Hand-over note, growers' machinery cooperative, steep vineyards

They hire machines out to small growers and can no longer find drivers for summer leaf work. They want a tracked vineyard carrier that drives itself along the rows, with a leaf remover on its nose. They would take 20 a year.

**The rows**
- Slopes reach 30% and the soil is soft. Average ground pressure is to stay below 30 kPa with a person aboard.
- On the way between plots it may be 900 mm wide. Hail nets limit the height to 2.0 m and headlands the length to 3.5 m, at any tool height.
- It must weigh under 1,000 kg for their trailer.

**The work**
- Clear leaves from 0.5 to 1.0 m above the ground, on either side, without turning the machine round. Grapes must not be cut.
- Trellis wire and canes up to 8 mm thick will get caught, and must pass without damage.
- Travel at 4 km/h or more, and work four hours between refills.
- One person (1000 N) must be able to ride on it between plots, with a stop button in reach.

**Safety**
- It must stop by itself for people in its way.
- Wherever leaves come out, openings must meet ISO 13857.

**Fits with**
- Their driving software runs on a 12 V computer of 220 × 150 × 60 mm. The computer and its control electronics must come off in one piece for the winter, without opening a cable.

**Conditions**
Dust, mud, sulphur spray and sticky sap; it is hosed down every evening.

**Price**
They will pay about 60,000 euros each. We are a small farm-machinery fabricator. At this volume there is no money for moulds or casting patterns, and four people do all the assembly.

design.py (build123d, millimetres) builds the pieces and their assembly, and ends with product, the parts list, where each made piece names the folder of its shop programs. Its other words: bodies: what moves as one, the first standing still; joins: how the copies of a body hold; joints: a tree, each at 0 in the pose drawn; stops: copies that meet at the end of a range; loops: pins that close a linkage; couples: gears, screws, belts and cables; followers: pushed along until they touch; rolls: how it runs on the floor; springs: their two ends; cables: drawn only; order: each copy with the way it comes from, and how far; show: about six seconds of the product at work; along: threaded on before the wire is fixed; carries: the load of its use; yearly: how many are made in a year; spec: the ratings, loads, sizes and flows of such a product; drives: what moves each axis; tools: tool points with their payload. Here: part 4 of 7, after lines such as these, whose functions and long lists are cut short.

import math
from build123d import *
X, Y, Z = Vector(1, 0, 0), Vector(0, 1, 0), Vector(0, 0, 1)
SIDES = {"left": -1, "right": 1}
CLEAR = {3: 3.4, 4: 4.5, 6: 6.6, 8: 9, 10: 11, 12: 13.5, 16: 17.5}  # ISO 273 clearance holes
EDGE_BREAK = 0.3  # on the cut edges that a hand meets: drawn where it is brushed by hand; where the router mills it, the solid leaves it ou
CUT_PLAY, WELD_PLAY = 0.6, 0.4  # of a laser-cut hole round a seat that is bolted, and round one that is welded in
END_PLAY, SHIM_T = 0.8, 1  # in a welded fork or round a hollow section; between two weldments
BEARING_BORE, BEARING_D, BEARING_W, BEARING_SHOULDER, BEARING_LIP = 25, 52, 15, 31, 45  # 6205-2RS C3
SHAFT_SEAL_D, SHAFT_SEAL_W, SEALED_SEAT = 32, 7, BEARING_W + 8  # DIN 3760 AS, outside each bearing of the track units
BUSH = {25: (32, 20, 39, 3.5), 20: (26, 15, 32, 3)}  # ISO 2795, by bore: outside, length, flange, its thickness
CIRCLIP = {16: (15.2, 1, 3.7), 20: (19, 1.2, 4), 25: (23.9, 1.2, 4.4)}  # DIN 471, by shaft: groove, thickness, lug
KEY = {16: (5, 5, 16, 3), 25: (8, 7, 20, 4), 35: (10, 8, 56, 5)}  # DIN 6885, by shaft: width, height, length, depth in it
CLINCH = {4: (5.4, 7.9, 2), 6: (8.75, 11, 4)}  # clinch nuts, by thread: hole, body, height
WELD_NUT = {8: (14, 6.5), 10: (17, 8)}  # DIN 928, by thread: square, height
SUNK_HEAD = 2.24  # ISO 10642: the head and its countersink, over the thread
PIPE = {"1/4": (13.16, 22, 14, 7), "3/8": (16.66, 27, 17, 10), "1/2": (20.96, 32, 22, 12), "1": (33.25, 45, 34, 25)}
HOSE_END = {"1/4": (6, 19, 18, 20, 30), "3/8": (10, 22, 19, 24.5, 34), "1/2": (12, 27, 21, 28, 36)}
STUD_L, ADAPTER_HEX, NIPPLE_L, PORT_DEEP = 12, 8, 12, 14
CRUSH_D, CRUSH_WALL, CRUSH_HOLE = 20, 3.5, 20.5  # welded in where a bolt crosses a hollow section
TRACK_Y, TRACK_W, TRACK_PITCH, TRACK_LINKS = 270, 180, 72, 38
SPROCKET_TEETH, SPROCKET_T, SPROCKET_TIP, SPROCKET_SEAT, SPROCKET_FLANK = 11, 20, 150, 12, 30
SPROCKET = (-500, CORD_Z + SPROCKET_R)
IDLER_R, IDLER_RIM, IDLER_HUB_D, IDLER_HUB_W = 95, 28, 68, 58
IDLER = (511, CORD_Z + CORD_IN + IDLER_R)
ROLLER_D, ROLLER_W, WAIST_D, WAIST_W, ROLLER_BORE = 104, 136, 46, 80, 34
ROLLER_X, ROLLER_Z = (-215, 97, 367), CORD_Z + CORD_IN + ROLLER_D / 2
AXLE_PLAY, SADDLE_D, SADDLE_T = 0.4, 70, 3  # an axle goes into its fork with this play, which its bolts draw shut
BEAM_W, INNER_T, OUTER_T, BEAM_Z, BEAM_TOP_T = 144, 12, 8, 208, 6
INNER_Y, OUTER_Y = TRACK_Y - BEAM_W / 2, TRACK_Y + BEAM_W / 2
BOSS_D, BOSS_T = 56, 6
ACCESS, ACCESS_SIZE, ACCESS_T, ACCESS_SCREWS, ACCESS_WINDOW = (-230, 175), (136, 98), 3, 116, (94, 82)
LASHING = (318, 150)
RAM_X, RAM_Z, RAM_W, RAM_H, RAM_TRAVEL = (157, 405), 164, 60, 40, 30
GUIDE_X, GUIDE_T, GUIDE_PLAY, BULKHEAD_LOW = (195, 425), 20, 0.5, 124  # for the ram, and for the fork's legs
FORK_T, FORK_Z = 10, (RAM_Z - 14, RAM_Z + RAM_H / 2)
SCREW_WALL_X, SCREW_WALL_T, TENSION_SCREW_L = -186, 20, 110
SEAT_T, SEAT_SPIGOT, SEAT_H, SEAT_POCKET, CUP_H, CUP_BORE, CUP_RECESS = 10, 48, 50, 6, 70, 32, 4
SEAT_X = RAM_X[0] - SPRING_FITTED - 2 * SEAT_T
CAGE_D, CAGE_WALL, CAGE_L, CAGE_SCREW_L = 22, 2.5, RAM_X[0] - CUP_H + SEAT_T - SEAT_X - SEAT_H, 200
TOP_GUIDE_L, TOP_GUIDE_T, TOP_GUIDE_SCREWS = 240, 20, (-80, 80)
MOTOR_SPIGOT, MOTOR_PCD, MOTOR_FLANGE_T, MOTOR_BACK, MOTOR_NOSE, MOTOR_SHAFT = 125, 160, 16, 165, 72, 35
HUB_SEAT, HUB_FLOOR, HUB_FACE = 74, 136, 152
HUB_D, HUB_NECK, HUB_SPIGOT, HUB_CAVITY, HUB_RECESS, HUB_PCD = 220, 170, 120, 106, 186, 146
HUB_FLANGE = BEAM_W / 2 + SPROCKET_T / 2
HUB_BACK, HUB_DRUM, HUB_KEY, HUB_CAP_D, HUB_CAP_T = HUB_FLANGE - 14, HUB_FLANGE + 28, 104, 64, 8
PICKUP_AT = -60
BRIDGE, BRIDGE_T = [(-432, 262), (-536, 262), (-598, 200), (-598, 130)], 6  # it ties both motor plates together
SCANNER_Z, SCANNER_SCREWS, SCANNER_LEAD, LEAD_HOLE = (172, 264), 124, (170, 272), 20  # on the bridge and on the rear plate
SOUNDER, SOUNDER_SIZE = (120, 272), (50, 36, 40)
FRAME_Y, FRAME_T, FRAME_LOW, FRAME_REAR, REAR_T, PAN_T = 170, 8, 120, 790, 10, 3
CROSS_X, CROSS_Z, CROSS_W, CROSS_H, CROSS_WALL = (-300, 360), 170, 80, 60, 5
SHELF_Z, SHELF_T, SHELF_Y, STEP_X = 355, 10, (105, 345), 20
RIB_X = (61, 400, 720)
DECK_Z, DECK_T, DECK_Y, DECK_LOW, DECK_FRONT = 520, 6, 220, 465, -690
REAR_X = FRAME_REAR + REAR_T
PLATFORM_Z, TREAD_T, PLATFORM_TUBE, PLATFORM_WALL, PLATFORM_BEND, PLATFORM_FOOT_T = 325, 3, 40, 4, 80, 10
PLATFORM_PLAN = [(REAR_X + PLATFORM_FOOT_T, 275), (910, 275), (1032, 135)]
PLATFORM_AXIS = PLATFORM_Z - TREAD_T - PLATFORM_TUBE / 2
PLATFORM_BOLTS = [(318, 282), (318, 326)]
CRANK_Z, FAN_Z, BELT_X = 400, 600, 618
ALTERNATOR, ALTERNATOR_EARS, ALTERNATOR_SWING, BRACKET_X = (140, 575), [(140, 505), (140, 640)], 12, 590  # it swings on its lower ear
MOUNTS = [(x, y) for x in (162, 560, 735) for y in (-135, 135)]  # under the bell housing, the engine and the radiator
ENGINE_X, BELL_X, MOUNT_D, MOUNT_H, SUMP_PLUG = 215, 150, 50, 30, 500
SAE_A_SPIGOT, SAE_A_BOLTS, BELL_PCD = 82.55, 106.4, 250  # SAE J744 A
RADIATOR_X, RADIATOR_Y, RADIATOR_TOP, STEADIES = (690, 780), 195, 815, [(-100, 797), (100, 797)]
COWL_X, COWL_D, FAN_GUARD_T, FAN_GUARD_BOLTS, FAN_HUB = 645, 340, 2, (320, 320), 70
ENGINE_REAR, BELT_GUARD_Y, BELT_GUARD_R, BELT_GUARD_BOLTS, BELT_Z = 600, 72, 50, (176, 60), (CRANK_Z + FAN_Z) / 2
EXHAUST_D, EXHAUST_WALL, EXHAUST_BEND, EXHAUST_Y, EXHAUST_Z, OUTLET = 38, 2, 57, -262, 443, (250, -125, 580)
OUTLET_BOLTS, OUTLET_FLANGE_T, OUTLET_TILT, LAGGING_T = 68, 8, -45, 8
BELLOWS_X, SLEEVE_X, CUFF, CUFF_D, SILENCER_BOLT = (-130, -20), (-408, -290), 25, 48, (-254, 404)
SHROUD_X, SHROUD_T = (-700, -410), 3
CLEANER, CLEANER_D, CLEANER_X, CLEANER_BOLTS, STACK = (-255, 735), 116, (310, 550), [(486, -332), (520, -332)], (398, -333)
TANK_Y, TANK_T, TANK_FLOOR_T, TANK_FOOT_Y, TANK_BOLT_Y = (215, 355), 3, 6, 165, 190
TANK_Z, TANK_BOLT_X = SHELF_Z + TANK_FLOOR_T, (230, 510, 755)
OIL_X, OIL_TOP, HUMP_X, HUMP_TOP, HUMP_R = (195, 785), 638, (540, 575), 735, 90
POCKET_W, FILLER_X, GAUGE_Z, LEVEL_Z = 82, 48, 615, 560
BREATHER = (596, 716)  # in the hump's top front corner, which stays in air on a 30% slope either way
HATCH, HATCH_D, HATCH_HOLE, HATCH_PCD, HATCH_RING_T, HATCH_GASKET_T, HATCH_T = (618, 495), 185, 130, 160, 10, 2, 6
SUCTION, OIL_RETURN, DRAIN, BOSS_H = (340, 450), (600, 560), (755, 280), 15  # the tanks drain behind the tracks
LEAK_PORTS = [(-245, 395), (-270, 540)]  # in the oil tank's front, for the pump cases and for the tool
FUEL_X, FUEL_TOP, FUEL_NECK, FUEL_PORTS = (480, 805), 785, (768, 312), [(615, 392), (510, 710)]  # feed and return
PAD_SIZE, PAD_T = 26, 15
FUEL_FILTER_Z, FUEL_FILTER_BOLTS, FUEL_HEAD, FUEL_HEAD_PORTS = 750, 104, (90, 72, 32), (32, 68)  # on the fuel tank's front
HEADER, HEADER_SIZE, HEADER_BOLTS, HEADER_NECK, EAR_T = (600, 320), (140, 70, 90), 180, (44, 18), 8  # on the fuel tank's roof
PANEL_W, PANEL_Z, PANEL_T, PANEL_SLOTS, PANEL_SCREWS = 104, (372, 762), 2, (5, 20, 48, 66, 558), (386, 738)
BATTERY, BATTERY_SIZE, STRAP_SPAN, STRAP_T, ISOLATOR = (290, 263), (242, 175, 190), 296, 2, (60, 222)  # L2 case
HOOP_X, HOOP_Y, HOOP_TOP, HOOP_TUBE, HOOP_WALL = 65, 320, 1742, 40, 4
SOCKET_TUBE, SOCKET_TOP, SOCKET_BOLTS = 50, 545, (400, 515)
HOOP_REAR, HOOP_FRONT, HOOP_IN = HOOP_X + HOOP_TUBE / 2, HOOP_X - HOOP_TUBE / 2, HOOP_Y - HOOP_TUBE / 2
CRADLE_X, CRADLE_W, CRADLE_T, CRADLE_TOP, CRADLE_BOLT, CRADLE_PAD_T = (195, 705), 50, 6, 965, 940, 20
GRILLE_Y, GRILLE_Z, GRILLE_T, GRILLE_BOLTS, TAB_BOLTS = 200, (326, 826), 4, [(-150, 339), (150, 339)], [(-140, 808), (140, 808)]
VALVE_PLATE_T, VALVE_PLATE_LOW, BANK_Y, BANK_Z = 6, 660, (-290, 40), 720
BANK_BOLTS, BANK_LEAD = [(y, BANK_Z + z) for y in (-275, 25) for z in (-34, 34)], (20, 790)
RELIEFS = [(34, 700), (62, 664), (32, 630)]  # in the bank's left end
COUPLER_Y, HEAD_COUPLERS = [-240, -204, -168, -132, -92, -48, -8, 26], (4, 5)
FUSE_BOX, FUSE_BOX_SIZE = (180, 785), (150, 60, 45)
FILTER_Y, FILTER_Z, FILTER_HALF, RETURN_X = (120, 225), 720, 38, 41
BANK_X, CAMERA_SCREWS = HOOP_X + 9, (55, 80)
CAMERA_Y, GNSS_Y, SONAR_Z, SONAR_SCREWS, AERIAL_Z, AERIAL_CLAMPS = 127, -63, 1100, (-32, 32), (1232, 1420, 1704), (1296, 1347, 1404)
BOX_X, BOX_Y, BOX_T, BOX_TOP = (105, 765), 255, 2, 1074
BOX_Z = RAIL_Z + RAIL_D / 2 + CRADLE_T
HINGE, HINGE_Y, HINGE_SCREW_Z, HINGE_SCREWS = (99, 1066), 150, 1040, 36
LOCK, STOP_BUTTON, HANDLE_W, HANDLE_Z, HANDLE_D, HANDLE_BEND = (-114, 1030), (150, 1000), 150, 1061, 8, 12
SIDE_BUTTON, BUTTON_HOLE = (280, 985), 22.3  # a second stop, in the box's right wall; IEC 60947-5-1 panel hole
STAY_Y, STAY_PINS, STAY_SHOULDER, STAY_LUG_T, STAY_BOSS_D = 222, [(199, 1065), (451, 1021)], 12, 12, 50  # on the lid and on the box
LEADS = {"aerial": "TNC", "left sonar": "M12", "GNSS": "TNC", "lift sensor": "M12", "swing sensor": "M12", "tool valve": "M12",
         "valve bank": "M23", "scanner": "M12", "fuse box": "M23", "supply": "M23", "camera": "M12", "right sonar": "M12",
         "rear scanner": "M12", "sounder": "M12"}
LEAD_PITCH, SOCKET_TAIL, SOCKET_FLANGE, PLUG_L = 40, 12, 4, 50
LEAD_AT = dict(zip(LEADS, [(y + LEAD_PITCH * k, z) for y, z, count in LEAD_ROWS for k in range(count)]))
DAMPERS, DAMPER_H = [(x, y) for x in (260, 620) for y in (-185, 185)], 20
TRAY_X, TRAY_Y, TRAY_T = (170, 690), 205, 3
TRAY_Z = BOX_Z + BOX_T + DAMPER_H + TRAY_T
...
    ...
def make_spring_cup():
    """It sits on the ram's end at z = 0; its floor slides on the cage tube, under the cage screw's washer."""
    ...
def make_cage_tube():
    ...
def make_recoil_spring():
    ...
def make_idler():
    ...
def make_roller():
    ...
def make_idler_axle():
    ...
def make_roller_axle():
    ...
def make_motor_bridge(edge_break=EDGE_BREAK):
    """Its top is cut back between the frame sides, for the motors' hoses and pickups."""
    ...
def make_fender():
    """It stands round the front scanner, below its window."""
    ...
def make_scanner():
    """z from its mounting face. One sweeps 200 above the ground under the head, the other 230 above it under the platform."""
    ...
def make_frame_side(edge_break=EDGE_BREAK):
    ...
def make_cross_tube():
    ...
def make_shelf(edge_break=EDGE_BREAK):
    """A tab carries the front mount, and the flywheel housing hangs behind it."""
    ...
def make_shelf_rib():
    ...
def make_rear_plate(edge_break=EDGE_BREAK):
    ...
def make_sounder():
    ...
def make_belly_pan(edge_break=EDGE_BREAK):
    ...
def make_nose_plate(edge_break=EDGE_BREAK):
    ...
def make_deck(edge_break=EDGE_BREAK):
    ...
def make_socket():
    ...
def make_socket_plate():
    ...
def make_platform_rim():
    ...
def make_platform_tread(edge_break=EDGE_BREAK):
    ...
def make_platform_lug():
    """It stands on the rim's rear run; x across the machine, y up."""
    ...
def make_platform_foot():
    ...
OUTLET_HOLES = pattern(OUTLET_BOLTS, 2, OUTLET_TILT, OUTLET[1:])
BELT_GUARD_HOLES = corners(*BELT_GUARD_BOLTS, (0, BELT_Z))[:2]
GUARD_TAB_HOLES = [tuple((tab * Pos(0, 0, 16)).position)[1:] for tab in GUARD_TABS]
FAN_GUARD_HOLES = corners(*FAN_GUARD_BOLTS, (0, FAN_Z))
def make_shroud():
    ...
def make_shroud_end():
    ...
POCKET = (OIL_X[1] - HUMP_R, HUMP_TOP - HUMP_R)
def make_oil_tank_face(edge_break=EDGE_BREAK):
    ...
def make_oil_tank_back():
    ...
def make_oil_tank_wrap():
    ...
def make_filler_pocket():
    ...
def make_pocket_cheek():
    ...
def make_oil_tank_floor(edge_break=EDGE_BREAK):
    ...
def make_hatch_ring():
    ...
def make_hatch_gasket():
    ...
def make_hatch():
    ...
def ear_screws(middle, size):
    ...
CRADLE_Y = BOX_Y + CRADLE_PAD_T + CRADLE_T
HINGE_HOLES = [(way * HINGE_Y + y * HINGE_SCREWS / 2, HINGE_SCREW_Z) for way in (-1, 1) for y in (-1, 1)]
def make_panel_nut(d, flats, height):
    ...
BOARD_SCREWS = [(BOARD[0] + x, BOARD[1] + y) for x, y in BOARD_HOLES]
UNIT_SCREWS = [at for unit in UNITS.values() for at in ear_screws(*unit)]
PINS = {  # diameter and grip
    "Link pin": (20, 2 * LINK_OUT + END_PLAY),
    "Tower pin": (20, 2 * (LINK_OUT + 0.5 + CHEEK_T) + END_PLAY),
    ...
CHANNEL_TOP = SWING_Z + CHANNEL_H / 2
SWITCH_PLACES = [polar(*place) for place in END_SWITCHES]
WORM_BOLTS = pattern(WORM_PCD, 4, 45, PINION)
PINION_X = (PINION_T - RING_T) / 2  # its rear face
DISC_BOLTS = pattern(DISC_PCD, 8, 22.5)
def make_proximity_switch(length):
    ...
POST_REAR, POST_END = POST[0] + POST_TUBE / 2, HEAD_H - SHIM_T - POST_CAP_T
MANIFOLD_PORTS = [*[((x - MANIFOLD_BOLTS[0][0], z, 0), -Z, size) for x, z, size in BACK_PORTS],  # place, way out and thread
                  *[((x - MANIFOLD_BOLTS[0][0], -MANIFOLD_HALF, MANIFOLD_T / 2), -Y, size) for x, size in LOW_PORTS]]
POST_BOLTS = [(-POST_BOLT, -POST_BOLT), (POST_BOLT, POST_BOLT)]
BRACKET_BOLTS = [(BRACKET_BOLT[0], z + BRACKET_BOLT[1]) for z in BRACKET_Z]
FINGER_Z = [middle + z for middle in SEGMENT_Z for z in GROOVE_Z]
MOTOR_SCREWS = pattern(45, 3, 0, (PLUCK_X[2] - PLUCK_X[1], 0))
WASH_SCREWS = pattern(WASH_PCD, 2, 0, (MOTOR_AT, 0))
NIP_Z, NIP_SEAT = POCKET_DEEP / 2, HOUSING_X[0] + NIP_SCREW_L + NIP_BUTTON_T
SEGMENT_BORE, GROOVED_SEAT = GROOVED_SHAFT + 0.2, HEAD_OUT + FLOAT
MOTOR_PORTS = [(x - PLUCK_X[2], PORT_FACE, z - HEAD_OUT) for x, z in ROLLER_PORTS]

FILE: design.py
def make_comb():
    """An open rake that strips the grooves. x runs up the head and y toward the roller; the foot folds up at y = 0."""
    t, end, tip = COMB_T, HEAD_H - 0.5, INLET_Y - PLUCK_Y - PLUCK_D / 2 + GROOVE_DEEP - FINGER_GAP
    with BuildPart() as part:
        with BuildSketch():
            add(span(-end, end, 2 * t, COMB_SPINE))
            with Locations(*[(z, (COMB_SPINE + tip) / 2) for z in FINGER_Z]):
                Rectangle(FINGER_W, tip - COMB_SPINE)
        extrude(amount=t)
        add(flange((-end, 2 * t), (end, 2 * t), t, t, 28))
        add([barrel(CLINCH[6][0], (z, 0, PLUCK_X[0] - x + t / 2), Y, t) for x, z in COMB_SCREWS], mode=Mode.SUBTRACT)
    return part.part


def volute(grow=0):
    """Corners of the scroll's inside, or so far outside it, from the chute's top round to its floor."""
    front, top, rear, low = (reach + grow for reach in VOLUTE)
    return [(HEAD_FRONT, CHUTE_Z + grow), (FAN_X - front, CHUTE_Z + grow, 4), (FAN_X - front, top, front - 4), (FAN_X + rear, top, top - 2),
            (FAN_X + rear, -low, rear), (HEAD_FRONT, -low)]


LUG_OUT = SCROLL_T + SCROLL_LUG / 2
SCROLL_LUGS = [(HEAD_FRONT + 24, CHUTE_Z + LUG_OUT), (FAN_X - VOLUTE[0] - LUG_OUT, -10), (FAN_X + 5, VOLUTE[1] + LUG_OUT), (FAN_X + VOLUTE[2] + LUG_OUT, -9),
               (FAN_X - 20, -VOLUTE[3] - LUG_OUT), (HEAD_FRONT + 24, -VOLUTE[3] - LUG_OUT)]


def make_scroll(edge_break=EDGE_BREAK):
    return brushed(plate(folded(volute(), SCROLL_T, SCROLL_T), SCROLL_W), SCROLL_T, edge_break)


VANE_Y = [BACK_Y - (SCROLL_W + VANE_T) * k / (VANES + 1) + VANE_T for k in range(VANES, 0, -1)]


def make_chute_vane():
    """It stands between the chute's roof and floor, so that no opening is wider than a slot; leaves slide down its raked edge."""
    low = -VOLUTE[3]
    return plate(outline((HEAD_FRONT, CHUTE_Z), (HEAD_FRONT + VANE_ROOT, CHUTE_Z), (HEAD_FRONT + VANE_TIP, low), (HEAD_FRONT, low)), VANE_T)


def make_scroll_lug():
    return plate(span(-SCROLL_LUG / 2, SCROLL_LUG / 2, -SCROLL_LUG / 2, SCROLL_LUG / 2), SCROLL_LUG_T, circles(6, (0, 0)))


def make_fan_plate():
    with BuildSketch() as window:
        with Locations((FAN_X, 0)):
            RectangleRounded(FAN_PAD[0] - 16, FAN_PAD[1] - 16, 6)
    return plate(outline(*volute(SCROLL_T + SCROLL_LUG)), BACK_T, window.sketch, circles(CLEAR[6], *SCROLL_LUGS))


def make_fan_motor_pad():
    with BuildSketch() as shape:
        RectangleRounded(*FAN_PAD, 10)
    return plate(shape.sketch, FAN_PAD_T, circles(FAN_SPIGOT + CUT_PLAY, (0, 0)), circles(8, *corners(*FAN_BOLTS)))


def make_warning_sign():
    return plate(circles(SIGN_D, (0, 0)), SIGN_T)


def make_impeller_disc():
    return plate(circles(IMPELLER_D, (0, 0)), IMPELLER_T, circles(IMPELLER_HUB + WELD_PLAY, (0, 0)))


def make_impeller_ring():
    """It ties the blades' tips together."""
    return plate(circles(IMPELLER_D, (0, 0)), IMPELLER_T, circles(INLET_D, (0, 0)))


def make_impeller_blade():
    """Its root is welded to the hub, so that the blades and not the bare disc carry the wheel when the machine turns."""
    root, tip = IMPELLER_HUB / 2, IMPELLER_D / 2 - 4
    return plate(outline((root, 0), (tip, 0), (tip, BLADE_H), (INLET_D / 2, BLADE_H), (root, BLADE_ROOT)), IMPELLER_T)


def make_impeller_hub():
    tip = FAN_CONE - FAN_TAPER * IMPELLER_HUB_H
    with BuildPart() as part:
        add(turned((FAN_CONE, 0), (IMPELLER_HUB, 0), (IMPELLER_HUB, IMPELLER_HUB_H - 2), (IMPELLER_HUB - 4, IMPELLER_HUB_H), (tip, IMPELLER_HUB_H)))
        extrude(span(0, keyway_top(GEAR_BORE), -KEY[GEAR_BORE][0] / 2, KEY[GEAR_BORE][0] / 2), IMPELLER_HUB_H, mode=Mode.SUBTRACT)
    return part.part


def make_fan_motor():
    """A group 2 gear motor with an outboard bearing; its flange lies on z = 0 and the shaft points up."""
    with BuildPart() as part:
        add(plate(outline(*[(x, y, 10) for x, y in ((-46, -58), (46, -58), (46, 58), (-46, 58))]), -14, circles(CLEAR[8], *corners(*FAN_BOLTS))))
        add([barrel(70, (0, 0, -14), -Z, FAN_BEARING), barrel(FAN_SPIGOT, (0, 0, 0), Z, 5)])
        add([Pos(0, 0, -FAN_BEARING) * body for body in (block((-25, 25), (-50, 50), (-100, -14), 20), block((-42, 42), (-24, 24), (-80, -30), 4))])
        add(barrel(22.1, (0, 0, -60), Z, 65), mode=Mode.SUBTRACT)
    return part.part


def make_fan_motor_shaft():
    """The cone ends inside the hub, so that the nut draws the hub onto it."""
    cone, end = IMPELLER_HUB_H - 2, FAN_SEAT + IMPELLER_HUB_H + FAN_STUD
    with BuildPart() as part:
        add(turned((0, -60), (22, -60), (22, FAN_SEAT - 4), (FAN_CONE + 4 * FAN_TAPER, FAN_SEAT - 4), (FAN_CONE - FAN_TAPER * cone, FAN_SEAT + cone),
                   (12, FAN_SEAT + cone), (12, end), (0, end)))
        add(keyseat(GEAR_BORE, FAN_SEAT + IMPELLER_HUB_H / 2), mode=Mode.SUBTRACT)
    return part.part


# Standard parts

FLANGE_HEADS = {6: (10, 6.6, 14.2, 1.1), 8: (13, 8.1, 18, 1.2), 10: (15, 9.2, 22.3, 1.5), 12: (16, 11.5, 26.6, 1.8)}  # DIN 6921
FLANGE_NUTS = {6: (10, 6, 14.2, 1.1), 12: (18, 12, 26, 1.8)}  # DIN 6923; the teeth under the flange are left off


def flanged_hexagon(flats, height, disc, edge):
    with BuildPart() as part:
        with BuildSketch():
            RegularPolygon(flats / 2, 6, major_radius=False)
        extrude(amount=height)
        add(turned((0, 0), (disc, 0), (disc, edge), (flats, edge + 0.22 * (disc - flats)), (0, edge + 0.22 * (disc - flats))))
    return part.part


def shank(d, length):
    return turned((0, -length), (d - 1.2, -length), (d, 0.6 - length), (d, 0), (0, 0))


def make_flange_bolt(d, length):
    with BuildPart() as part:
        add([flanged_hexagon(*FLANGE_HEADS[d]), shank(d, length)])
    return part.part


def make_flange_nut(d):
    with BuildPart() as part:
        add(flanged_hexagon(*FLANGE_NUTS[d]))
        Cylinder(d / 2, 4 * d, mode=Mode.SUBTRACT)
    return part.part


def make_hexagon_bolt(d, length, flats, height):
    with BuildPart() as part:
        with BuildSketch():
            RegularPolygon(flats / 2, 6, major_radius=False)
        extrude(amount=height)
        add(shank(d, length))
    return part.part


def make_cap_screw(d, length):
    head, key = {3: (5.5, 2.5), 4: (7, 3), 6: (10, 5), 8: (13, 6), 16: (24, 14)}[d]
    with BuildPart() as part:
        add([barrel(head, (0, 0, 0), Z, d), shank(d, length)])
        with BuildSketch(Plane.XY.offset(d)):
            RegularPolygon(key / 2, 6, major_radius=False)
        extrude(amount=-0.55 * d, mode=Mode.SUBTRACT)
    return part.part


def make_sunk_screw(d, length):
    """The top of its head lies on z = 0."""
    with BuildPart() as part:
        add([countersink(d * SUNK_HEAD, (0, 0, 0), -Z), shank(d, length)])
        with BuildSketch():
            RegularPolygon((d / 2 + 1) / 2, 6, major_radius=False)
        extrude(amount=-0.45 * d, mode=Mode.SUBTRACT)
    return part.part


def make_shoulder_screw():
    with BuildPart() as part:
        add(turned((0, 5.5), (13, 5.5), (13, 0), (7.97, 0), (7.97, -STAY_SHOULDER), (6, -STAY_SHOULDER), (6, -STAY_SHOULDER - 11), (0, -STAY_SHOULDER - 11)))
        with BuildSketch(Plane.XY.offset(5.5)):
            RegularPolygon(2, 6, major_radius=False)
        extrude(amount=-3.3, mode=Mode.SUBTRACT)
    return part.part


def make_insert_nut():
    """ISO 10511, M12 x 1.5, self-locking."""
    with BuildPart() as part:
        add([make_panel_nut(12, 18, 10.8), turned((12, 10.8), (16.9, 10.8), (14.4, 14.4), (12, 14.4))])
    return part.part


def make_clinch_nut(d):
    hole, body, height = CLINCH[d]
    return turned((d, -0.9), (hole, -0.9), (hole, 0), (body, 0), (body, height), (d, height))


def make_weld_nut(d):
    square, height = WELD_NUT[d]
    return plate(span(-square / 2, square / 2, -square / 2, square / 2), height, circles(d, (0, 0)))


def make_adapter(size, reach=0):
    """Its stud seals in a port at z = 0, and its hexagon stands reach above that; the 60 degree cone is left off"""
    (thread, _, _, bore), flats, top = PIPE[size], HOSE_END[size][1], reach + ADAPTER_HEX
    with BuildPart() as part:
        add(turned((bore, -STUD_L), (thread, -STUD_L), (thread, 0), (flats - 0.2, 0), (flats - 0.2, top), (thread, top), (thread, top + NIPPLE_L), (bore, top + NIPPLE_L)))
        add(Pos(0, 0, reach) * make_panel_nut(bore, flats, ADAPTER_HEX))
    return part.part


def union_nut(size, *tail):
    """A union nut, from its mouth at z = 0, with the corners of what it holds."""
    (thread, _, _, bore), (_, flats, height, *_) = PIPE[size], HOSE_END[size]
    with BuildPart() as part:
        add([make_panel_nut(thread, flats, height), turned((bore, NIPPLE_L - 1), (thread, NIPPLE_L - 1), (thread, height), *tail, (bore, tail[-1][1]))])
    return part.part


def make_hose_end(size):
    _, _, nut, ferrule, length = HOSE_END[size]
    return union_nut(size, (PIPE[size][0], nut + 3), (ferrule, nut + 3), (ferrule, nut + length))


NUT_AT = ADAPTER_HEX + 1  # a union nut's mouth, above its adapter's port
SWIVEL_L = FILTER_Y[0] - FILTER_HALF - BANK_Y[1] - NUT_AT


def make_swivel_adapter():
    """Its nut takes the adapter on the valve bank, and its stud stands in the return filter."""
    thread, _, _, bore = PIPE["1/2"]
    with BuildPart() as part:
        add([union_nut("1/2", (thread, SWIVEL_L + STUD_L)), Pos(0, 0, SWIVEL_L - ADAPTER_HEX) * make_panel_nut(bore, HOSE_END["1/2"][1], ADAPTER_HEX)])
    return part.part


def make_shaft_seal():
    """Its outer face lies on z = 0, and its lips reach the spacer."""
    lip, width = SHAFT_SEAL_D, SHAFT_SEAL_W
    return turned((lip, 0), (BEARING_D - 1, 0), (BEARING_D, -0.7), (BEARING_D, -width), (BEARING_D - 5, -width), (BEARING_D - 5, -2), (lip + 5, -2),
                  (lip + 5, 0.4 - width), (lip + 3, 0.4 - width), (lip, 2 - width), (lip + 3, -2), (lip, -0.7))


def race(play):
    """Where a bearing's rings meet: the balls go with the inner ring, as a ridge in the outer ring's groove"""
    return [(33.6 + play, 0), (33.6 + play, 4 - play / 2), (44 + play, 4 - play / 2), (44 + play, BEARING_W - 4 + play / 2), (33.6 + play, BEARING_W - 4 + play / 2), (33.6 + play, BEARING_W)]


def make_inner_ring():
    return turned((BEARING_BORE, BEARING_W), (BEARING_BORE, 0), *race(0))


def make_outer_ring():
    return turned((BEARING_D, BEARING_W), (BEARING_D, 0), *race(0.1))


def make_bush(d):
    """Its flange stands on z = 0."""
    outside, length, disc, thick = BUSH[d]
    return turned((d, thick - length), (outside - 1, thick - length), (outside, thick - length + 0.5), (outside, 0), (disc, 0), (disc, thick), (d, thick))


def make_circlip(d):
    groove, thick, lug = CIRCLIP[d]
    with BuildPart() as part:
        with BuildSketch():
            with Locations((0, 0.5)):
                Circle(groove / 2 + 0.55 * lug)
            add(span(-5.2, 5.2, -groove / 2 - 0.8 * lug, 0))
            Circle(groove / 2, mode=Mode.SUBTRACT)
            add(span(-1.7, 1.7, -d, 0), mode=Mode.SUBTRACT)
        extrude(amount=thick)
    return part.part


def make_key(d):
    width, height, length, _ = KEY[d]
    with BuildPart() as part:
        with BuildSketch():
            SlotOverall(length, width)
        extrude(amount=height)
    return part.part


# Places

def side(y, x=0, z=0):
    """For a piece drawn as seen from the left: its x and y lie along x and z, and it grows from y toward -y."""
    return Pos(x, y, z) * Rot(90, 0, 0)


def pair(inner, thickness, x=0, z=0):
    """The same plate on the left and on the right."""
    return [side(-inner, x, z), side(inner + thickness, x, z)]


def across(x, y=0, z=0):
    """For a piece whose x and y lie along y and z, and that grows from x rearward."""
    return Location(Plane((x, y, z), x_dir=Y, z_dir=X))


def aim(point, way, x_dir=None):
    return Location(Plane(point, x_dir=x_dir, z_dir=way))


def at(piece, *places):
    return [place * piece for place in places]


def within(frame, places):
    return [frame * place for place in places]


def within_each(frames, place):
    return [frame * place for frame in frames]


FLIP = Rot(180, 0, 0)
MOTORS = [aim((SPROCKET[0], way * INNER_Y, SPROCKET[1]), way * Y, -Z) for way in SIDES.values()]
ROLLERS = [side(way * (TRACK_Y - AXLE_PLAY / 2), x, ROLLER_Z) for way in SIDES.values() for x in ROLLER_X]
IDLERS = [side(way * (TRACK_Y - AXLE_PLAY / 2), *IDLER) for way in SIDES.values()]
SCANNERS = [aim((x, 0, z), way, Y) for x, z, way in zip((BRIDGE[-1][0], REAR_X), SCANNER_Z, (-X, X))]
SOUNDER_PLACE = across(REAR_X, *SOUNDER)
TRACKS_Y = [way * TRACK_Y for way in SIDES.values()]
CRANK, TANK_MIDDLE = across(0, 0, CRANK_Z), sum(TANK_Y) / 2
TANK_BOSSES = [aim((POCKET[0] + FILLER_X, -TANK_MIDDLE, POCKET[1] + TANK_T), Z), aim((OIL_X[1], -TANK_MIDDLE, GAUGE_Z), X),
               aim((OIL_RETURN[0], -TANK_Y[0], OIL_RETURN[1]), Y), *[aim((x, TANK_Y[0], z), -Y) for x, z in FUEL_PORTS],
               *[aim((OIL_X[0], *p), -X) for p in LEAK_PORTS], *[aim((DRAIN[0], way * DRAIN[1], SHELF_Z), -Z) for way in SIDES.values()],
               aim((BREATHER[0], -TANK_Y[0], BREATHER[1]), Y, Z), aim((OIL_X[1] - TANK_T, -TANK_MIDDLE, LEVEL_Z), -X)]
TANK_PLUGS = [boss * Pos(0, 0, BOSS_H) for boss in TANK_BOSSES]
SUCTION_BOSS = aim((SUCTION[0], -TANK_Y[0], SUCTION[1]), Y, -X)
FUEL_FILTER, HEADER_PLACE = Pos(FUEL_X[0] - PAD_T, TANK_MIDDLE, FUEL_FILTER_Z), Pos(*HEADER, FUEL_TOP + PAD_T)
FUEL_FILTER_PADS = [aim((FUEL_X[0], *p), -X, Y) for p in pattern(FUEL_FILTER_BOLTS, 2, 0, (TANK_MIDDLE, FUEL_FILTER_Z))]
HEADER_PADS = [Pos(*p, FUEL_TOP) for p in pattern(HEADER_BOLTS, 2, 0, HEADER)]
RETURN_PORT = aim((BANK_X + RETURN_X, BANK_Y[1], FILTER_Z), Y, X)
HATCH_PLACE = side(-TANK_Y[1], *HATCH)
HATCH_TOP = HATCH_RING_T + HATCH_GASKET_T - 0.3  # the gasket is squeezed by 15%
LOCK_PLACE = aim((BOX_X[1], *LOCK), X, Y)
STOP_PLACES = [aim((BOX_X[1], *STOP_BUTTON), X, Y), aim((SIDE_BUTTON[0], BOX_Y, SIDE_BUTTON[1]), Y, X)]
FUSE_PLACE = aim((BANK_X - VALVE_PLATE_T, *FUSE_BOX), -X, Y)
HINGES = [side(way * HINGE_Y, *HINGE) for way in SIDES.values()]
STAY_WAY = Vector(STAY_PINS[1][0] - STAY_PINS[0][0], 0, STAY_PINS[1][1] - STAY_PINS[0][1])
STAY = aim((STAY_PINS[0][0], STAY_Y, STAY_PINS[0][1]), Y, STAY_WAY)
BOARD_Z = TRAY_Z - TRAY_T + STANDOFF_H
ARM = side(0, *FOOT) * Rot(0, 0, 180 - ARM_ANGLE)
LINK = side(0, *LINK_FOOT) * Rot(0, 0, 180 - ARM_ANGLE)
LIFT_WAY = Vector(LIFT_EYE[0] - LINK_FOOT[0], 0, LIFT_EYE[1] - LINK_FOOT[1])
LIFT_BARREL = aim((LINK_FOOT[0], 0, LINK_FOOT[1]), Y.cross(LIFT_WAY), LIFT_WAY)
LIFT_OUT = LIFT_WAY.length - LIFT_CYLINDER[3]
SWING_BARREL = TOOL * aim((*SWING_BASE, SWING_Z), X, -Y)
SWING_OUT = SWING_BASE[1] - SWING_EYE[1] - SWING_CYLINDER[3]
WHEELS = [TOOL * across(0, y, z) for y, z in corners(2 * WHEEL_Y, 2 * WHEEL_Z)]
PINION_PLACE = TOOL * aim((PINION_X, *PINION), -X, (0, *PINION))
HOUSINGS = [TOOL * Pos(PLUCK_X[1], PLUCK_Y, HEAD_OUT), TOOL * Pos(PLUCK_X[1], PLUCK_Y, -HEAD_OUT) * FLIP]
JOURNALS = [TOOL * aim((PLUCK_X[1], PLUCK_Y, way * PLUCK_H), way * Z, X) for way in (1, -1)]
SLIDERS = [TOOL * aim((x, PLUCK_Y, way * GROOVED_SEAT), way * Z, X) for x in PLUCK_X[:2] for way in (1, -1)]
NIP_SPRINGS = within_each(HOUSINGS, aim((NIP_SEAT, 0, NIP_Z), X))
GEARS = [TOOL * Pos(x, PLUCK_Y, GEAR_Z) for x in PLUCK_X[1:]]
ROLLER_MOTOR = TOOL * Pos(PLUCK_X[2], PLUCK_Y, HEAD_OUT)
FAN_MOTOR = TOOL * aim((FAN_X, BACK_Y + BACK_T + FAN_PAD_T, 0), -Y, X)
IMPELLER = FAN_MOTOR * Pos(0, 0, FAN_SEAT)
MANIFOLD = TOOL * aim((MANIFOLD_BOLTS[0][0], POST[1] - WEB_T / 2, 0), -Y, X)
TOOL_VALVE = TOOL * Pos(MAST_X + MAST / 2, 0, 0)
SIGNS = [TOOL * aim(((SLOT_X[1] + GUARD_PLAN[2][0]) / 2, FACE_Y, 0), -Y, X), TOOL * aim((FAN_X, BACK_Y + BACK_T, 118), Y, X)]  # beside the slot, and above the fan motor


def cross_pin(name, point):
    return aim((point[0], -PINS[name][1] / 2, point[1]), Y)


PIN_PLACES = {
    "Link pin": [cross_pin("Link pin", LIFT_EYE), cross_pin("Link pin", LINK_TOP)],
    "Tower pin": [cross_pin("Tower pin", LINK_FOOT)],
    "King pin": [TOOL * aim((KING_X, 0, KING_LUG_Z + KING_LUG_T), -Z, -X)],
    "Lever pin": [TOOL * aim((*SWING_EYE, END_PLAY / 2 - KING_LUG_Z), -Z)],
    "Channel pin": [TOOL * aim((*SWING_BASE, CHANNEL_TOP + END_PLAY / 2), -Z)],
}

FITTED = {}  # for each standard piece, its copies: the job that each does and its place; it goes in against that place's z


def fit(job, piece, *places):
    FITTED.setdefault(piece, []).extend((job, place) for place in places)


def fit_bearings(job, *places):
    fit(job, "Bearing inner ring", *places)
    fit(job, "Bearing outer ring", *places)


def fit_sealed(job, spacer, wheel, width):
    """The bearings, seals and spacers in both ends of a track roller or idler."""
    ends = [wheel * turn * Pos(0, 0, width / 2) for turn in (Pos(), FLIP)]
    fit_bearings(job, *within_each(ends, Pos(0, 0, -SEALED_SEAT)))
    fit(f"{job} seals", "Shaft seal", *within_each(ends, Pos(0, 0, -0.5)))
    fit(f"{job} spacers", spacer, *within_each(ends, Pos(0, 0, BEARING_W - SEALED_SEAT)))


def fitted(piece):
    return [place for _, place in FITTED[piece]]

for k, (name, way) in enumerate(SIDES.items()):
    motor, out, y = MOTORS[k], way * Y, way * TRACK_Y
    fit(f"{name} motor", "Bolt M12x30", *[motor * Pos(*p, MOTOR_FLANGE_T) for p in pattern(MOTOR_PCD, 4, 45)])
    fit(f"{name} hub key", "Key 10x8x56", motor * key_place(MOTOR_SHAFT, HUB_KEY))
    fit(f"{name} sprocket", "Bolt M10x40", *[motor * Pos(*p, HUB_FLANGE - SPROCKET_T) * FLIP for p in pattern(HUB_PCD, 6)])
    fit(f"{name} hub", "Bolt M12x30", motor * Pos(0, 0, HUB_FLOOR + HUB_CAP_T))
    fit_sealed(f"{name} idler", "Idler spacer", IDLERS[k], IDLER_HUB_W)
    fit(f"{name} idler axle", "Bolt M12x30", *[aim((IDLER[0], y + end * (RAM_W / 2 + FORK_T), IDLER[1]), end * Y) for end in (-way, way)])
    fit(f"{name} cage washer", "Washer M16", aim((SEAT_X + SEAT_H + CAGE_L, y, RAM_Z), X))
    fit(f"{name} cage", f"Screw M16x{CAGE_SCREW_L}", aim((SEAT_X + SEAT_H + CAGE_L + 3, y, RAM_Z), X))
    fit("lock nuts", "Lock nut M20", aim((SCREW_WALL_X, y, RAM_Z), -X))
    fit(f"{name} tension screw", "Tension screw", aim((SEAT_X + SEAT_POCKET - TENSION_SCREW_L, y, RAM_Z), -X))
    fit("top guides", "Sunk screw M8x25", *[aim((x, y, BEAM_Z), -Z) for x in TOP_GUIDE_SCREWS])
    fit("access covers", "Bolt M6x10", *[aim((x, way * (OUTER_Y + OUTER_T + ACCESS_T), z), out) for x, z in pattern(ACCESS_SCREWS, 2, 0, ACCESS)])
    fit("roller axles", "Bolt M12x40", *[aim((x, way * (INNER_Y - INNER_T), ROLLER_Z), -out) for x in ROLLER_X],
        *[aim((x, way * (OUTER_Y + OUTER_T + BOSS_T), ROLLER_Z), out) for x in ROLLER_X])
    fit(f"{name} tank", "Bolt M10x16", *[Pos(x, way * TANK_BOLT_Y, TANK_Z) for x in TANK_BOLT_X[k:]])
    fit("platform", "Bolt M10x20", *[aim((REAR_X + PLATFORM_FOOT_T, way * y, z), X) for y, z in PLATFORM_BOLTS])
    fit("hoop", "Bolt M12x80", *[aim((HOOP_X, way * (HOOP_Y + SOCKET_TUBE / 2 + FRAME_T), z), out) for z in SOCKET_BOLTS])
    fit("hoop", "Nut M12", *[aim((HOOP_X, way * (HOOP_Y - SOCKET_TUBE / 2), z), -out) for z in SOCKET_BOLTS])
    fit(f"{name} crush tubes", "Post crush tube", *[aim((HOOP_X, way * HOOP_IN, z - (CRUSH_HOLE - CRUSH_D) / 2), out) for z in SOCKET_BOLTS])
    fit("sonars", "Screw M4x10", *[aim((HOOP_FRONT - 5, way * HOOP_Y, SONAR_Z + z), -X) for z in SONAR_SCREWS])
    fit("box", "Bolt M8x35", aim((CRADLE_X[0], way * CRADLE_Y, CRADLE_BOLT), out))
    fit("box", "Star knob", aim((CRADLE_X[1], way * CRADLE_Y, CRADLE_BOLT), out))
    fit("box nuts", "Weld nut M8", *[aim((x, way * (BOX_Y - BOX_T), CRADLE_BOLT), -out) for x in CRADLE_X])
    fit("deck nuts", "Weld nut M10", *[aim((x, way * (DECK_Y - DECK_T), BASE_BOLT_Z), -out, X) for x in BASE_BOLT_X])
    fit("arm base", "Bolt M10x25", *[aim((x, way * (DECK_Y + BASE_PLAY + BASE_T), BASE_BOLT_Z), out) for x in BASE_BOLT_X])
    fit("arm bushes", "Bush 25", *[aim((x, way * ARM_Y, z), -out) for x, z in (FOOT, ARM_TOP)])
    fit(f"{name} link bushes", "Bush 20", *[aim((x, way * LINK_Y, z), -out) for x, z in (LINK_FOOT, LINK_TOP)])
    for job, (x, z) in (("foot pins", FOOT), ("top pins", ARM_TOP)):
        fit(job, "Bolt M12x80", aim((x, way * (ARM_Y + ARM_T + 5.5), z), out))
for k, roller in enumerate(ROLLERS):
    fit_sealed(f"roller {k + 1}", "Roller spacer", roller, ROLLER_W)
fit("scanners", "Bolt M6x12", *[scanner * Pos(*p, 6) for scanner in SCANNERS for p in pattern(SCANNER_SCREWS, 2)])
fit("sounder", "Screw M4x10", *[SOUNDER_PLACE * Pos(*p, 3) for p in ear_screws((0, 0), SOUNDER_SIZE)])
fit("fuel filter", "Bolt M8x20", *within_each(FUEL_FILTER_PADS, Pos(0, 0, PAD_T + EAR_T)))
fit("header tank", "Bolt M8x20", *within_each(HEADER_PADS, Pos(0, 0, PAD_T + EAR_T)))
fit("hatch", "Sunk screw M6x16", *[HATCH_PLACE * Pos(*p, HATCH_TOP + HATCH_T) for p in pattern(HATCH_PCD, 8)])
fit("rear panel", "Bolt M8x16", *[aim((FUEL_X[1] + PAD_T + 2, TANK_MIDDLE, z), X) for z in PANEL_SCREWS])
fit("battery", "Bolt M8x16", *[Pos(*p, SHELF_Z + 2 * STRAP_T) for p in pattern(STRAP_SPAN, 2, 0, BATTERY)])
fit("isolator", "Bolt M6x12", *[Pos(*p, SHELF_Z + 6) for p in pattern(70, 2, 90, ISOLATOR)])
fit("alternator", "Bolt M8x25", *[aim((ENGINE_REAR, *p), X) for p in ALTERNATOR_EARS])
fit("belt guard", "Bolt M6x12", *[aim((ENGINE_REAR + FAN_GUARD_T, *p), X) for p in BELT_GUARD_HOLES + GUARD_TAB_HOLES])
fit("bell housing", "Bolt M10x30", *[CRANK * Pos(*p, ENGINE_X - 12) * FLIP for p in pattern(BELL_PCD, 4, 45)])
fit("pump", "Bolt M10x30", *[CRANK * Pos(*p, BELL_X - 14) * FLIP for p in pattern(SAE_A_BOLTS, 2)])
fit("mounts", "Bolt M10x20", *[aim((*p, SHELF_Z - SHELF_T), -Z) for p in MOUNTS])
for job, p in zip(("fan guard", "fan guard", "under alternator", "fan guard"), FAN_GUARD_HOLES):
    fit(job, "Bolt M6x12", aim((COWL_X - FAN_GUARD_T, *p), -X))
fit("exhaust", "Bolt M8x20", *[aim((OUTLET[0] - OUTLET_FLANGE_T, *p), -X) for p in OUTLET_HOLES])
fit("silencer", "Bolt M8x16", aim((SHROUD_X[1] + DECK_T, *SILENCER_BOLT), X))
fit("air cleaner", "Bolt M8x20", *[Pos(*p, OIL_TOP + PAD_T + 8) for p in CLEANER_BOLTS])
fit("grille", "Bolt M8x16", *[aim((REAR_X + GRILLE_T, *p), X) for p in GRILLE_BOLTS])
fit("grille", "Bolt M6x10", *[aim((REAR_X + GRILLE_T, *p), X) for p in STEADIES])
fit("rack", "Bolt M8x16", *[aim((REAR_X + GRILLE_T, *p), X) for p in TAB_BOLTS])
fit("reliefs", "Relief valve", *[aim((BANK_X + x, BANK_Y[0], z), -Y) for x, z in RELIEFS])
fit("valves", "Bolt M8x20", *[aim((BANK_X - VALVE_PLATE_T, *p), -X) for p in BANK_BOLTS + [(y + dy, FILTER_Z) for y in FILTER_Y for dy in (-22, 22)]])
fit("camera", "Screw M4x10", *[aim((HOOP_X, CAMERA_Y + y, HOOP_TOP - HOOP_TUBE - 5), -Z) for y in CAMERA_SCREWS])
fit("hinge nuts", "Clinch nut M6", *[aim((BOX_X[0] + BOX_T, *p), X) for p in HINGE_HOLES])
fit("hinges", "Bolt M6x12", *[aim((BOX_X[0] - 3, *p), -X) for p in HINGE_HOLES])
for job, (x, z) in zip(("stay on lid", "stay on boss"), STAY_PINS):
    fit(job, "Shoulder screw", aim((x, STAY_Y - STAY_SHOULDER / 2, z), -Y))
fit("stay boss", "Bolt M6x12", aim((STAY_PINS[1][0], BOX_Y, STAY_PINS[1][1]), Y))
for name, kind in LEADS.items():
    fit("sockets", f"Socket {kind}", aim((BOX_X[0], *LEAD_AT[name]), -X))
    fit("socket nuts", f"Socket nut {kind}", aim((BOX_X[0] + BOX_T, *LEAD_AT[name]), X))
    fit("plugs", f"Plug {kind}", aim((BOX_X[0] - SOCKET_FLANGE - 1, *LEAD_AT[name]), -X))
for k, y in enumerate(COUPLER_Y):
    fit("couplers", "Head coupler" if k in HEAD_COUPLERS else "Quick coupler", aim((BANK_X, y, BANK_Z), -X))
fit("return port", "Adapter DN12", RETURN_PORT)
fit("spare port", "Port plug", aim((BANK_X + RETURN_X, FILTER_Y[1] - FILTER_HALF, FILTER_Z), -Y))
fit("dampers", "Nut M6", *[aim((*p, BOX_Z), -Z) for p in DAMPERS])
fit("tray", "Bolt M6x10", *[Pos(*p, TRAY_Z) for p in DAMPERS])
fit("tray nuts", "Clinch nut M4", *[aim((*p, TRAY_Z - TRAY_T), -Z) for p in UNIT_SCREWS])
fit("units", "Screw M4x8", *[Pos(*p, TRAY_Z + 3) for p in UNIT_SCREWS])
fit("fuse box", "Screw M4x8", *[FUSE_PLACE * Pos(*p, 3) for p in ear_screws((0, 0), FUSE_BOX_SIZE)])
fit("lock washer", "Washer M4", LOCK_PLACE * Pos(0, 0, -18) * FLIP)
fit("lock cam", "Screw M4x8", LOCK_PLACE * Pos(0, 0, -19) * FLIP)
fit("board", "Screw M3x6", *[Pos(*p, BOARD_Z + BOARD_T) for p in BOARD_SCREWS])
for name, places in PIN_PLACES.items():
    d, grip = PINS[name]
    for k, place in enumerate(places):
        fit(f"{name}-{k + 1}", f"Circlip {d}", place * Pos(0, 0, grip))
fit("king bushes", "Bush 25", *[TOOL * aim((KING_X, 0, way * KING_H / 2), way * Z) for way in (1, -1)])
fit("mast crush tubes", "Mast crush tube", *[TOOL * aim((MAST_X, -MAST / 2, z - (CRUSH_HOLE - CRUSH_D) / 2), Y) for z in MAST_BOLTS])
fit("mast", "Bolt M12x80", *[TOOL * aim((MAST_X, -SLEEVE / 2, z), -Y) for z in MAST_BOLTS])
fit("mast", "Nut M12", *[TOOL * aim((MAST_X, SLEEVE / 2, z), Y) for z in MAST_BOLTS])
fit("tool valve", "Bolt M8x20", *[TOOL * aim((MAST_X + MAST / 2 - MAST_WALL, 0, z), -X) for z in BLOCK_BOLTS])
fit("end switches", "Switch nut", *[TOOL * across(DRIVE_PLATE_X + DRIVE_PLATE_T, *p) for p in SWITCH_PLACES])
fit("worm drive", "Bolt M8x20", *[TOOL * aim((DRIVE_PLATE_X, *p), -X) for p in WORM_BOLTS])
fit("pinion key", "Key 8x7x20", PINION_PLACE * key_place(PINION_BORE, PINION_T / 2))
fit("pinion", "Circlip 25", PINION_PLACE * Pos(0, 0, PINION_T))
fit("guide wheels", "Nut M16", *[wheel * Pos(0, 0, WHEEL_STAND + WHEEL_BEAM_T) for wheel in WHEELS])
fit("pegs", "Stop sleeve", *[TOOL * across(0, *p) for p in PEGS])
fit("peg bolts", "Bolt M12x40", *[TOOL * across(PEG_L, *p) for p in PEGS])
fit("disc spacers", "Disc spacer", *[TOOL * aim((-RING_T, *p), -X) for p in DISC_BOLTS])
fit("disc", "Bolt M10x30", *[TOOL * aim((DISC_X, *p), -X) for p in DISC_BOLTS])
fit("manifold", "Bolt M8x20", *[TOOL * aim((x, POST[1] + WEB_T / 2, z), Y) for x, z in MANIFOLD_BOLTS])
for port, way, size in MANIFOLD_PORTS:
    fit("manifold ports", f"Adapter DN{HOSE_END[size][0]}", MANIFOLD * aim(port, way, X))
    fit("hose ends", f"Hose end DN{HOSE_END[size][0]}", MANIFOLD * aim(port, way, X) * Pos(0, 0, NUT_AT))
for port in MOTOR_PORTS:
    fit("motor ports", "Long adapter DN10", ROLLER_MOTOR * aim(port, Y, X))
    fit("hose ends", "Hose end DN10", ROLLER_MOTOR * aim(port, Y, X) * Pos(0, 0, PORT_REACH + NUT_AT))
fit("post nuts", "Weld nut M8", *[TOOL * aim((POST_REAR - POST_WALL, POST[1], z + BRACKET_H / 2), -X, Y) for z in BRACKET_Z])
fit("bracket nuts", "Weld nut M8", *[TOOL * aim((x, INLET_Y - BRACKET_T, z), -Y, X) for x, z in BRACKET_BOLTS])
fit("post shims", "Shim washer", *[TOOL * aim((POST[0] + x, POST[1] + y, way * (HEAD_H - SHIM_T)), way * Z) for way in (1, -1) for x, y in POST_BOLTS])
fit("brackets", "Bolt M8x16", *[TOOL * aim((POST_REAR + BRACKET_T, POST[1], z + BRACKET_H / 2), X) for z in BRACKET_Z])
fit("head", "Bolt M8x16", *[TOOL * aim((x, INLET_Y + INLET_T, z), Y) for x, z in BRACKET_BOLTS])
fit("head", "Bolt M10x16", *[TOOL * aim((POST[0] + x, POST[1] + y, way * HEAD_OUT), way * Z) for way in (1, -1) for x, y in POST_BOLTS])
fit("fan key", "Key 5x5x16", IMPELLER * key_place(GEAR_BORE, IMPELLER_HUB_H / 2))
fit("fan motor", "Bolt M8x25", *[FAN_MOTOR * Pos(*p, -14) * FLIP for p in corners(*FAN_BOLTS)])
fit("impeller washer", "Washer M12", IMPELLER * Pos(0, 0, IMPELLER_HUB_H))
fit("impeller", "Nut M12x1.5", IMPELLER * Pos(0, 0, IMPELLER_HUB_H + 2.5))
fit("fan plate", "Bolt M6x12", *[TOOL * aim((x, BACK_Y + BACK_T, z), Y) for x, z in SCROLL_LUGS])
fit("comb nuts", "Clinch nut M6", *[TOOL * aim((x, INLET_Y - COMB_T, z), -Y) for x, z in COMB_SCREWS])
fit("comb", "Bolt M6x12", *[TOOL * aim((x, INLET_Y + INLET_T, z), Y) for x, z in COMB_SCREWS])
fit("grommets", "Grommet", *[TOOL * aim((x, INLET_Y, z), Y) for x, z in ROLLER_PORTS])
for k, way in enumerate((1, -1), 1):
    fit(f"rim {k}", "Tube plug", *[TOOL * aim((*end, way * (HEAD_OUT + RIM_D / 2)), Vector(end) - Vector(bend)) for end, bend in (RIM_PLAN[:2], RIM_PLAN[:1:-1])])
fit("roller pins", "Spring pin", *[TOOL * aim((PLUCK_X[0] - SEGMENT_PIN_L / 2, PLUCK_Y, z), X) for z in SEGMENT_Z])
fit("roller motor", "Screw M6x20", *[HOUSINGS[0] * Pos(*p, HOUSING_T - 7) for p in MOTOR_SCREWS])
for k, (name, place) in enumerate(zip(("upper", "lower"), HOUSINGS)):
    for job, block_place in zip(("grooved", "smooth"), SLIDERS[k::2]):
        fit_bearings(f"{name} {job}", block_place)
    fit(f"{name} nip", f"Screw M8x{NIP_SCREW_L}", place * aim((HOUSING_X[0], 0, NIP_Z), -X))
    fit(f"{name} nuts", "Stainless weld nut M8", *[place * Pos(*p, -END_T) * FLIP for p in HOUSING_BOLTS])
    fit(f"{name} housing", "Bolt M8x35", *[place * Pos(*p, HOUSING_T) for p in HOUSING_BOLTS])
fit("wash cover", "Bolt M6x16", *[HOUSINGS[1] * Pos(*p, HOUSING_T + WASH_T) for p in WASH_SCREWS])
fit("cover spacers", "Cover spacer", *[HOUSINGS[0] * Pos(*p, HOUSING_T) for p in COVER_SCREWS])
fit("cover", "Screw M6x45", *[HOUSINGS[0] * Pos(*p, COVER_H) for p in COVER_SCREWS])
for k, place in enumerate(GEARS):
    fit(f"gear key {k + 1}", "Key 5x5x16", place * key_place(GEAR_BORE, GEAR_T / 2))
    fit(f"gear {k + 1}", "Circlip 16", place * Pos(0, 0, GEAR_T))

if __name__ == "__main__":
    assembly = Compound(children=[
        *at(make_frame_side(), *pair(FRAME_Y - FRAME_T, FRAME_T)),  # Frame side
        *at(make_cross_tube(), *[side(0, x, CROSS_Z) for x in CROSS_X]),  # Cross tube
        *at(make_shelf(), Pos(0, 0, SHELF_Z) * FLIP, Pos(0, 0, SHELF_Z - SHELF_T)),  # Shelf
        *at(make_shelf_rib(), *[aim((x - way * FRAME_T / 2, 0, 0), way * X, way * Y) for way in (-1, 1) for x in RIB_X]),  # Shelf rib
        across(FRAME_REAR) * make_rear_plate(),  # Rear plate-1
        side(0) * make_belly_pan(),  # Belly pan-1
        side(0) * make_nose_plate(),  # Nose plate-1
        make_deck(),  # Deck-1
        *at(make_socket(), Pos(HOOP_X, -HOOP_Y), Pos(HOOP_X, HOOP_Y)),  # Hoop socket
        *at(make_socket_plate(), *pair(HOOP_Y + SOCKET_TUBE / 2, FRAME_T, HOOP_X)),  # Socket plate
        across(SHROUD_X[0]) * make_shroud(),  # Silencer shroud-1
        across(SHROUD_X[1]) * make_shroud_end(),  # Shroud end-1
        *at(make_inner_plate(), *pair(INNER_Y - INNER_T, INNER_T)),  # Inner beam plate
        *at(make_outer_plate(), *pair(OUTER_Y, OUTER_T)),  # Outer beam plate
        *at(make_beam_top(), *[Pos(0, y, BEAM_Z) for y in TRACKS_Y]),  # Beam top
        *at(make_ram_guide(), *[across(GUIDE_X[0], y) for y in TRACKS_Y]),  # Ram guide
        *at(make_fork_guide(), *[aim((GUIDE_X[1] + (1 - end) * GUIDE_T / 2, way * TRACK_Y - end * BEAM_W / 2, 0), end * X, end * Y) for way in (-1, 1) for end in (way, -way)]),  # Fork guide
        *at(make_axle_saddle(), *[pair(y, SADDLE_T, x, ROLLER_Z)[k] for k in (0, 1) for y in (INNER_Y, OUTER_Y - SADDLE_T) for x in ROLLER_X]),  # Axle saddle
        side(0) * make_motor_bridge(),  # Motor bridge-1
        Pos(BRIDGE[-1][0], 0, BRIDGE[-1][1]) * make_fender(),  # Scanner fender-1
        *at(make_scanner(), *SCANNERS),  # Safety scanner
        SOUNDER_PLACE * make_sounder(),  # Sounder-1
        *at(make_screw_wall(), *[across(SCREW_WALL_X, y) for y in TRACKS_Y]),  # Screw wall
        *at(make_axle_boss(), *[pair(OUTER_Y + OUTER_T, BOSS_T, x, ROLLER_Z)[k] for k in (0, 1) for x in ROLLER_X]),  # Axle boss
        *at(make_lashing_ring(), *[aim((LASHING[0], way * (OUTER_Y + OUTER_T), LASHING[1]), way * Y, -way * X) for way in (-1, 1)]),  # Lashing ring
        *at(make_access_cover(), *pair(OUTER_Y + OUTER_T, ACCESS_T, *ACCESS)),  # Access cover
        *at(make_top_guide(), *[side(y + TOP_GUIDE_T / 2) for y in TRACKS_Y]),  # Top guide
        *at(make_ram(), *[Pos(RAM_X[0], y, RAM_Z) for y in TRACKS_Y]),  # Ram
        *at(make_fork_leg(), *[Pos(0, y, 0) * place for y in TRACKS_Y for place in pair(RAM_W / 2, FORK_T)]),  # Fork leg
        *at(make_spring_seat(), *[aim((SEAT_X, y, RAM_Z), X) for y in TRACKS_Y]),  # Spring seat
        *at(make_spring_cup(), *[aim((RAM_X[0], y, RAM_Z), -X) for y in TRACKS_Y]),  # Spring cup
        *at(make_cage_tube(), *[aim((SEAT_X + SEAT_H, y, RAM_Z), X) for y in TRACKS_Y]),  # Cage tube
        *at(make_recoil_spring(), *[aim((SEAT_X + SEAT_T, y, RAM_Z), X) for y in TRACKS_Y]),  # Recoil spring

        *at(make_idler(), *IDLERS),  # Idler
        *at(make_idler_axle(), *IDLERS),  # Idler axle
        *at(make_roller(), *ROLLERS),  # Track roller
        *at(make_roller_axle(), *ROLLERS),  # Roller axle
        *at(make_track_motor(), *MOTORS),  # Track motor
        *at(make_track_motor_shaft(), *MOTORS),  # Track motor shaft
        *at(make_proximity_switch(50), *[motor * aim((-40, 0, PICKUP_AT), -X) for motor in MOTORS]),  # Speed pickup
        *at(make_hub(), *MOTORS),  # Drive hub
        *at(make_hub_cap(), *[motor * Pos(0, 0, HUB_FLOOR) for motor in MOTORS]),  # Hub cap
        *at(make_sprocket(), *[motor * Pos(0, 0, HUB_FLANGE - SPROCKET_T) for motor in MOTORS]),  # Sprocket
        *at(make_track(), *[side(y) for y in TRACKS_Y]),  # Rubber track
        Pos(0, 0, PLATFORM_AXIS) * make_platform_rim(),  # Platform rim-1
        Pos(0, 0, PLATFORM_Z) * FLIP * make_platform_tread(),  # Platform tread-1
        across(PLATFORM_PLAN[-1][0] + PLATFORM_TUBE / 2) * make_platform_lug(),  # Platform lug-1
        *at(make_platform_foot(), aim((REAR_X + PLATFORM_FOOT_T, 0, 0), -X, -Y), across(REAR_X)),  # Platform foot
        Pos(0, 0, TANK_Z) * FLIP * make_oil_tank_floor(),  # Oil tank floor-1
        side(TANK_T - TANK_Y[1]) * make_oil_tank_face(),  # Oil tank face-1
        side(-TANK_Y[0]) * make_oil_tank_back(),  # Oil tank back-1
        side(-TANK_MIDDLE) * make_oil_tank_wrap(),  # Oil tank wrap-1
        side(-TANK_MIDDLE, *POCKET) * make_filler_pocket(),  # Filler pocket-1
        *at(make_pocket_cheek(), *within(Pos(0, -TANK_MIDDLE, 0), pair(POCKET_W / 2 - TANK_T, TANK_T, *POCKET))),  # Pocket cheek
        HATCH_PLACE * make_hatch_ring(),  # Hatch ring-1
        HATCH_PLACE * Pos(0, 0, HATCH_RING_T) * make_hatch_gasket(),  # Hatch gasket-1
        HATCH_PLACE * Pos(0, 0, HATCH_TOP) * make_hatch(),  # Tank hatch-1
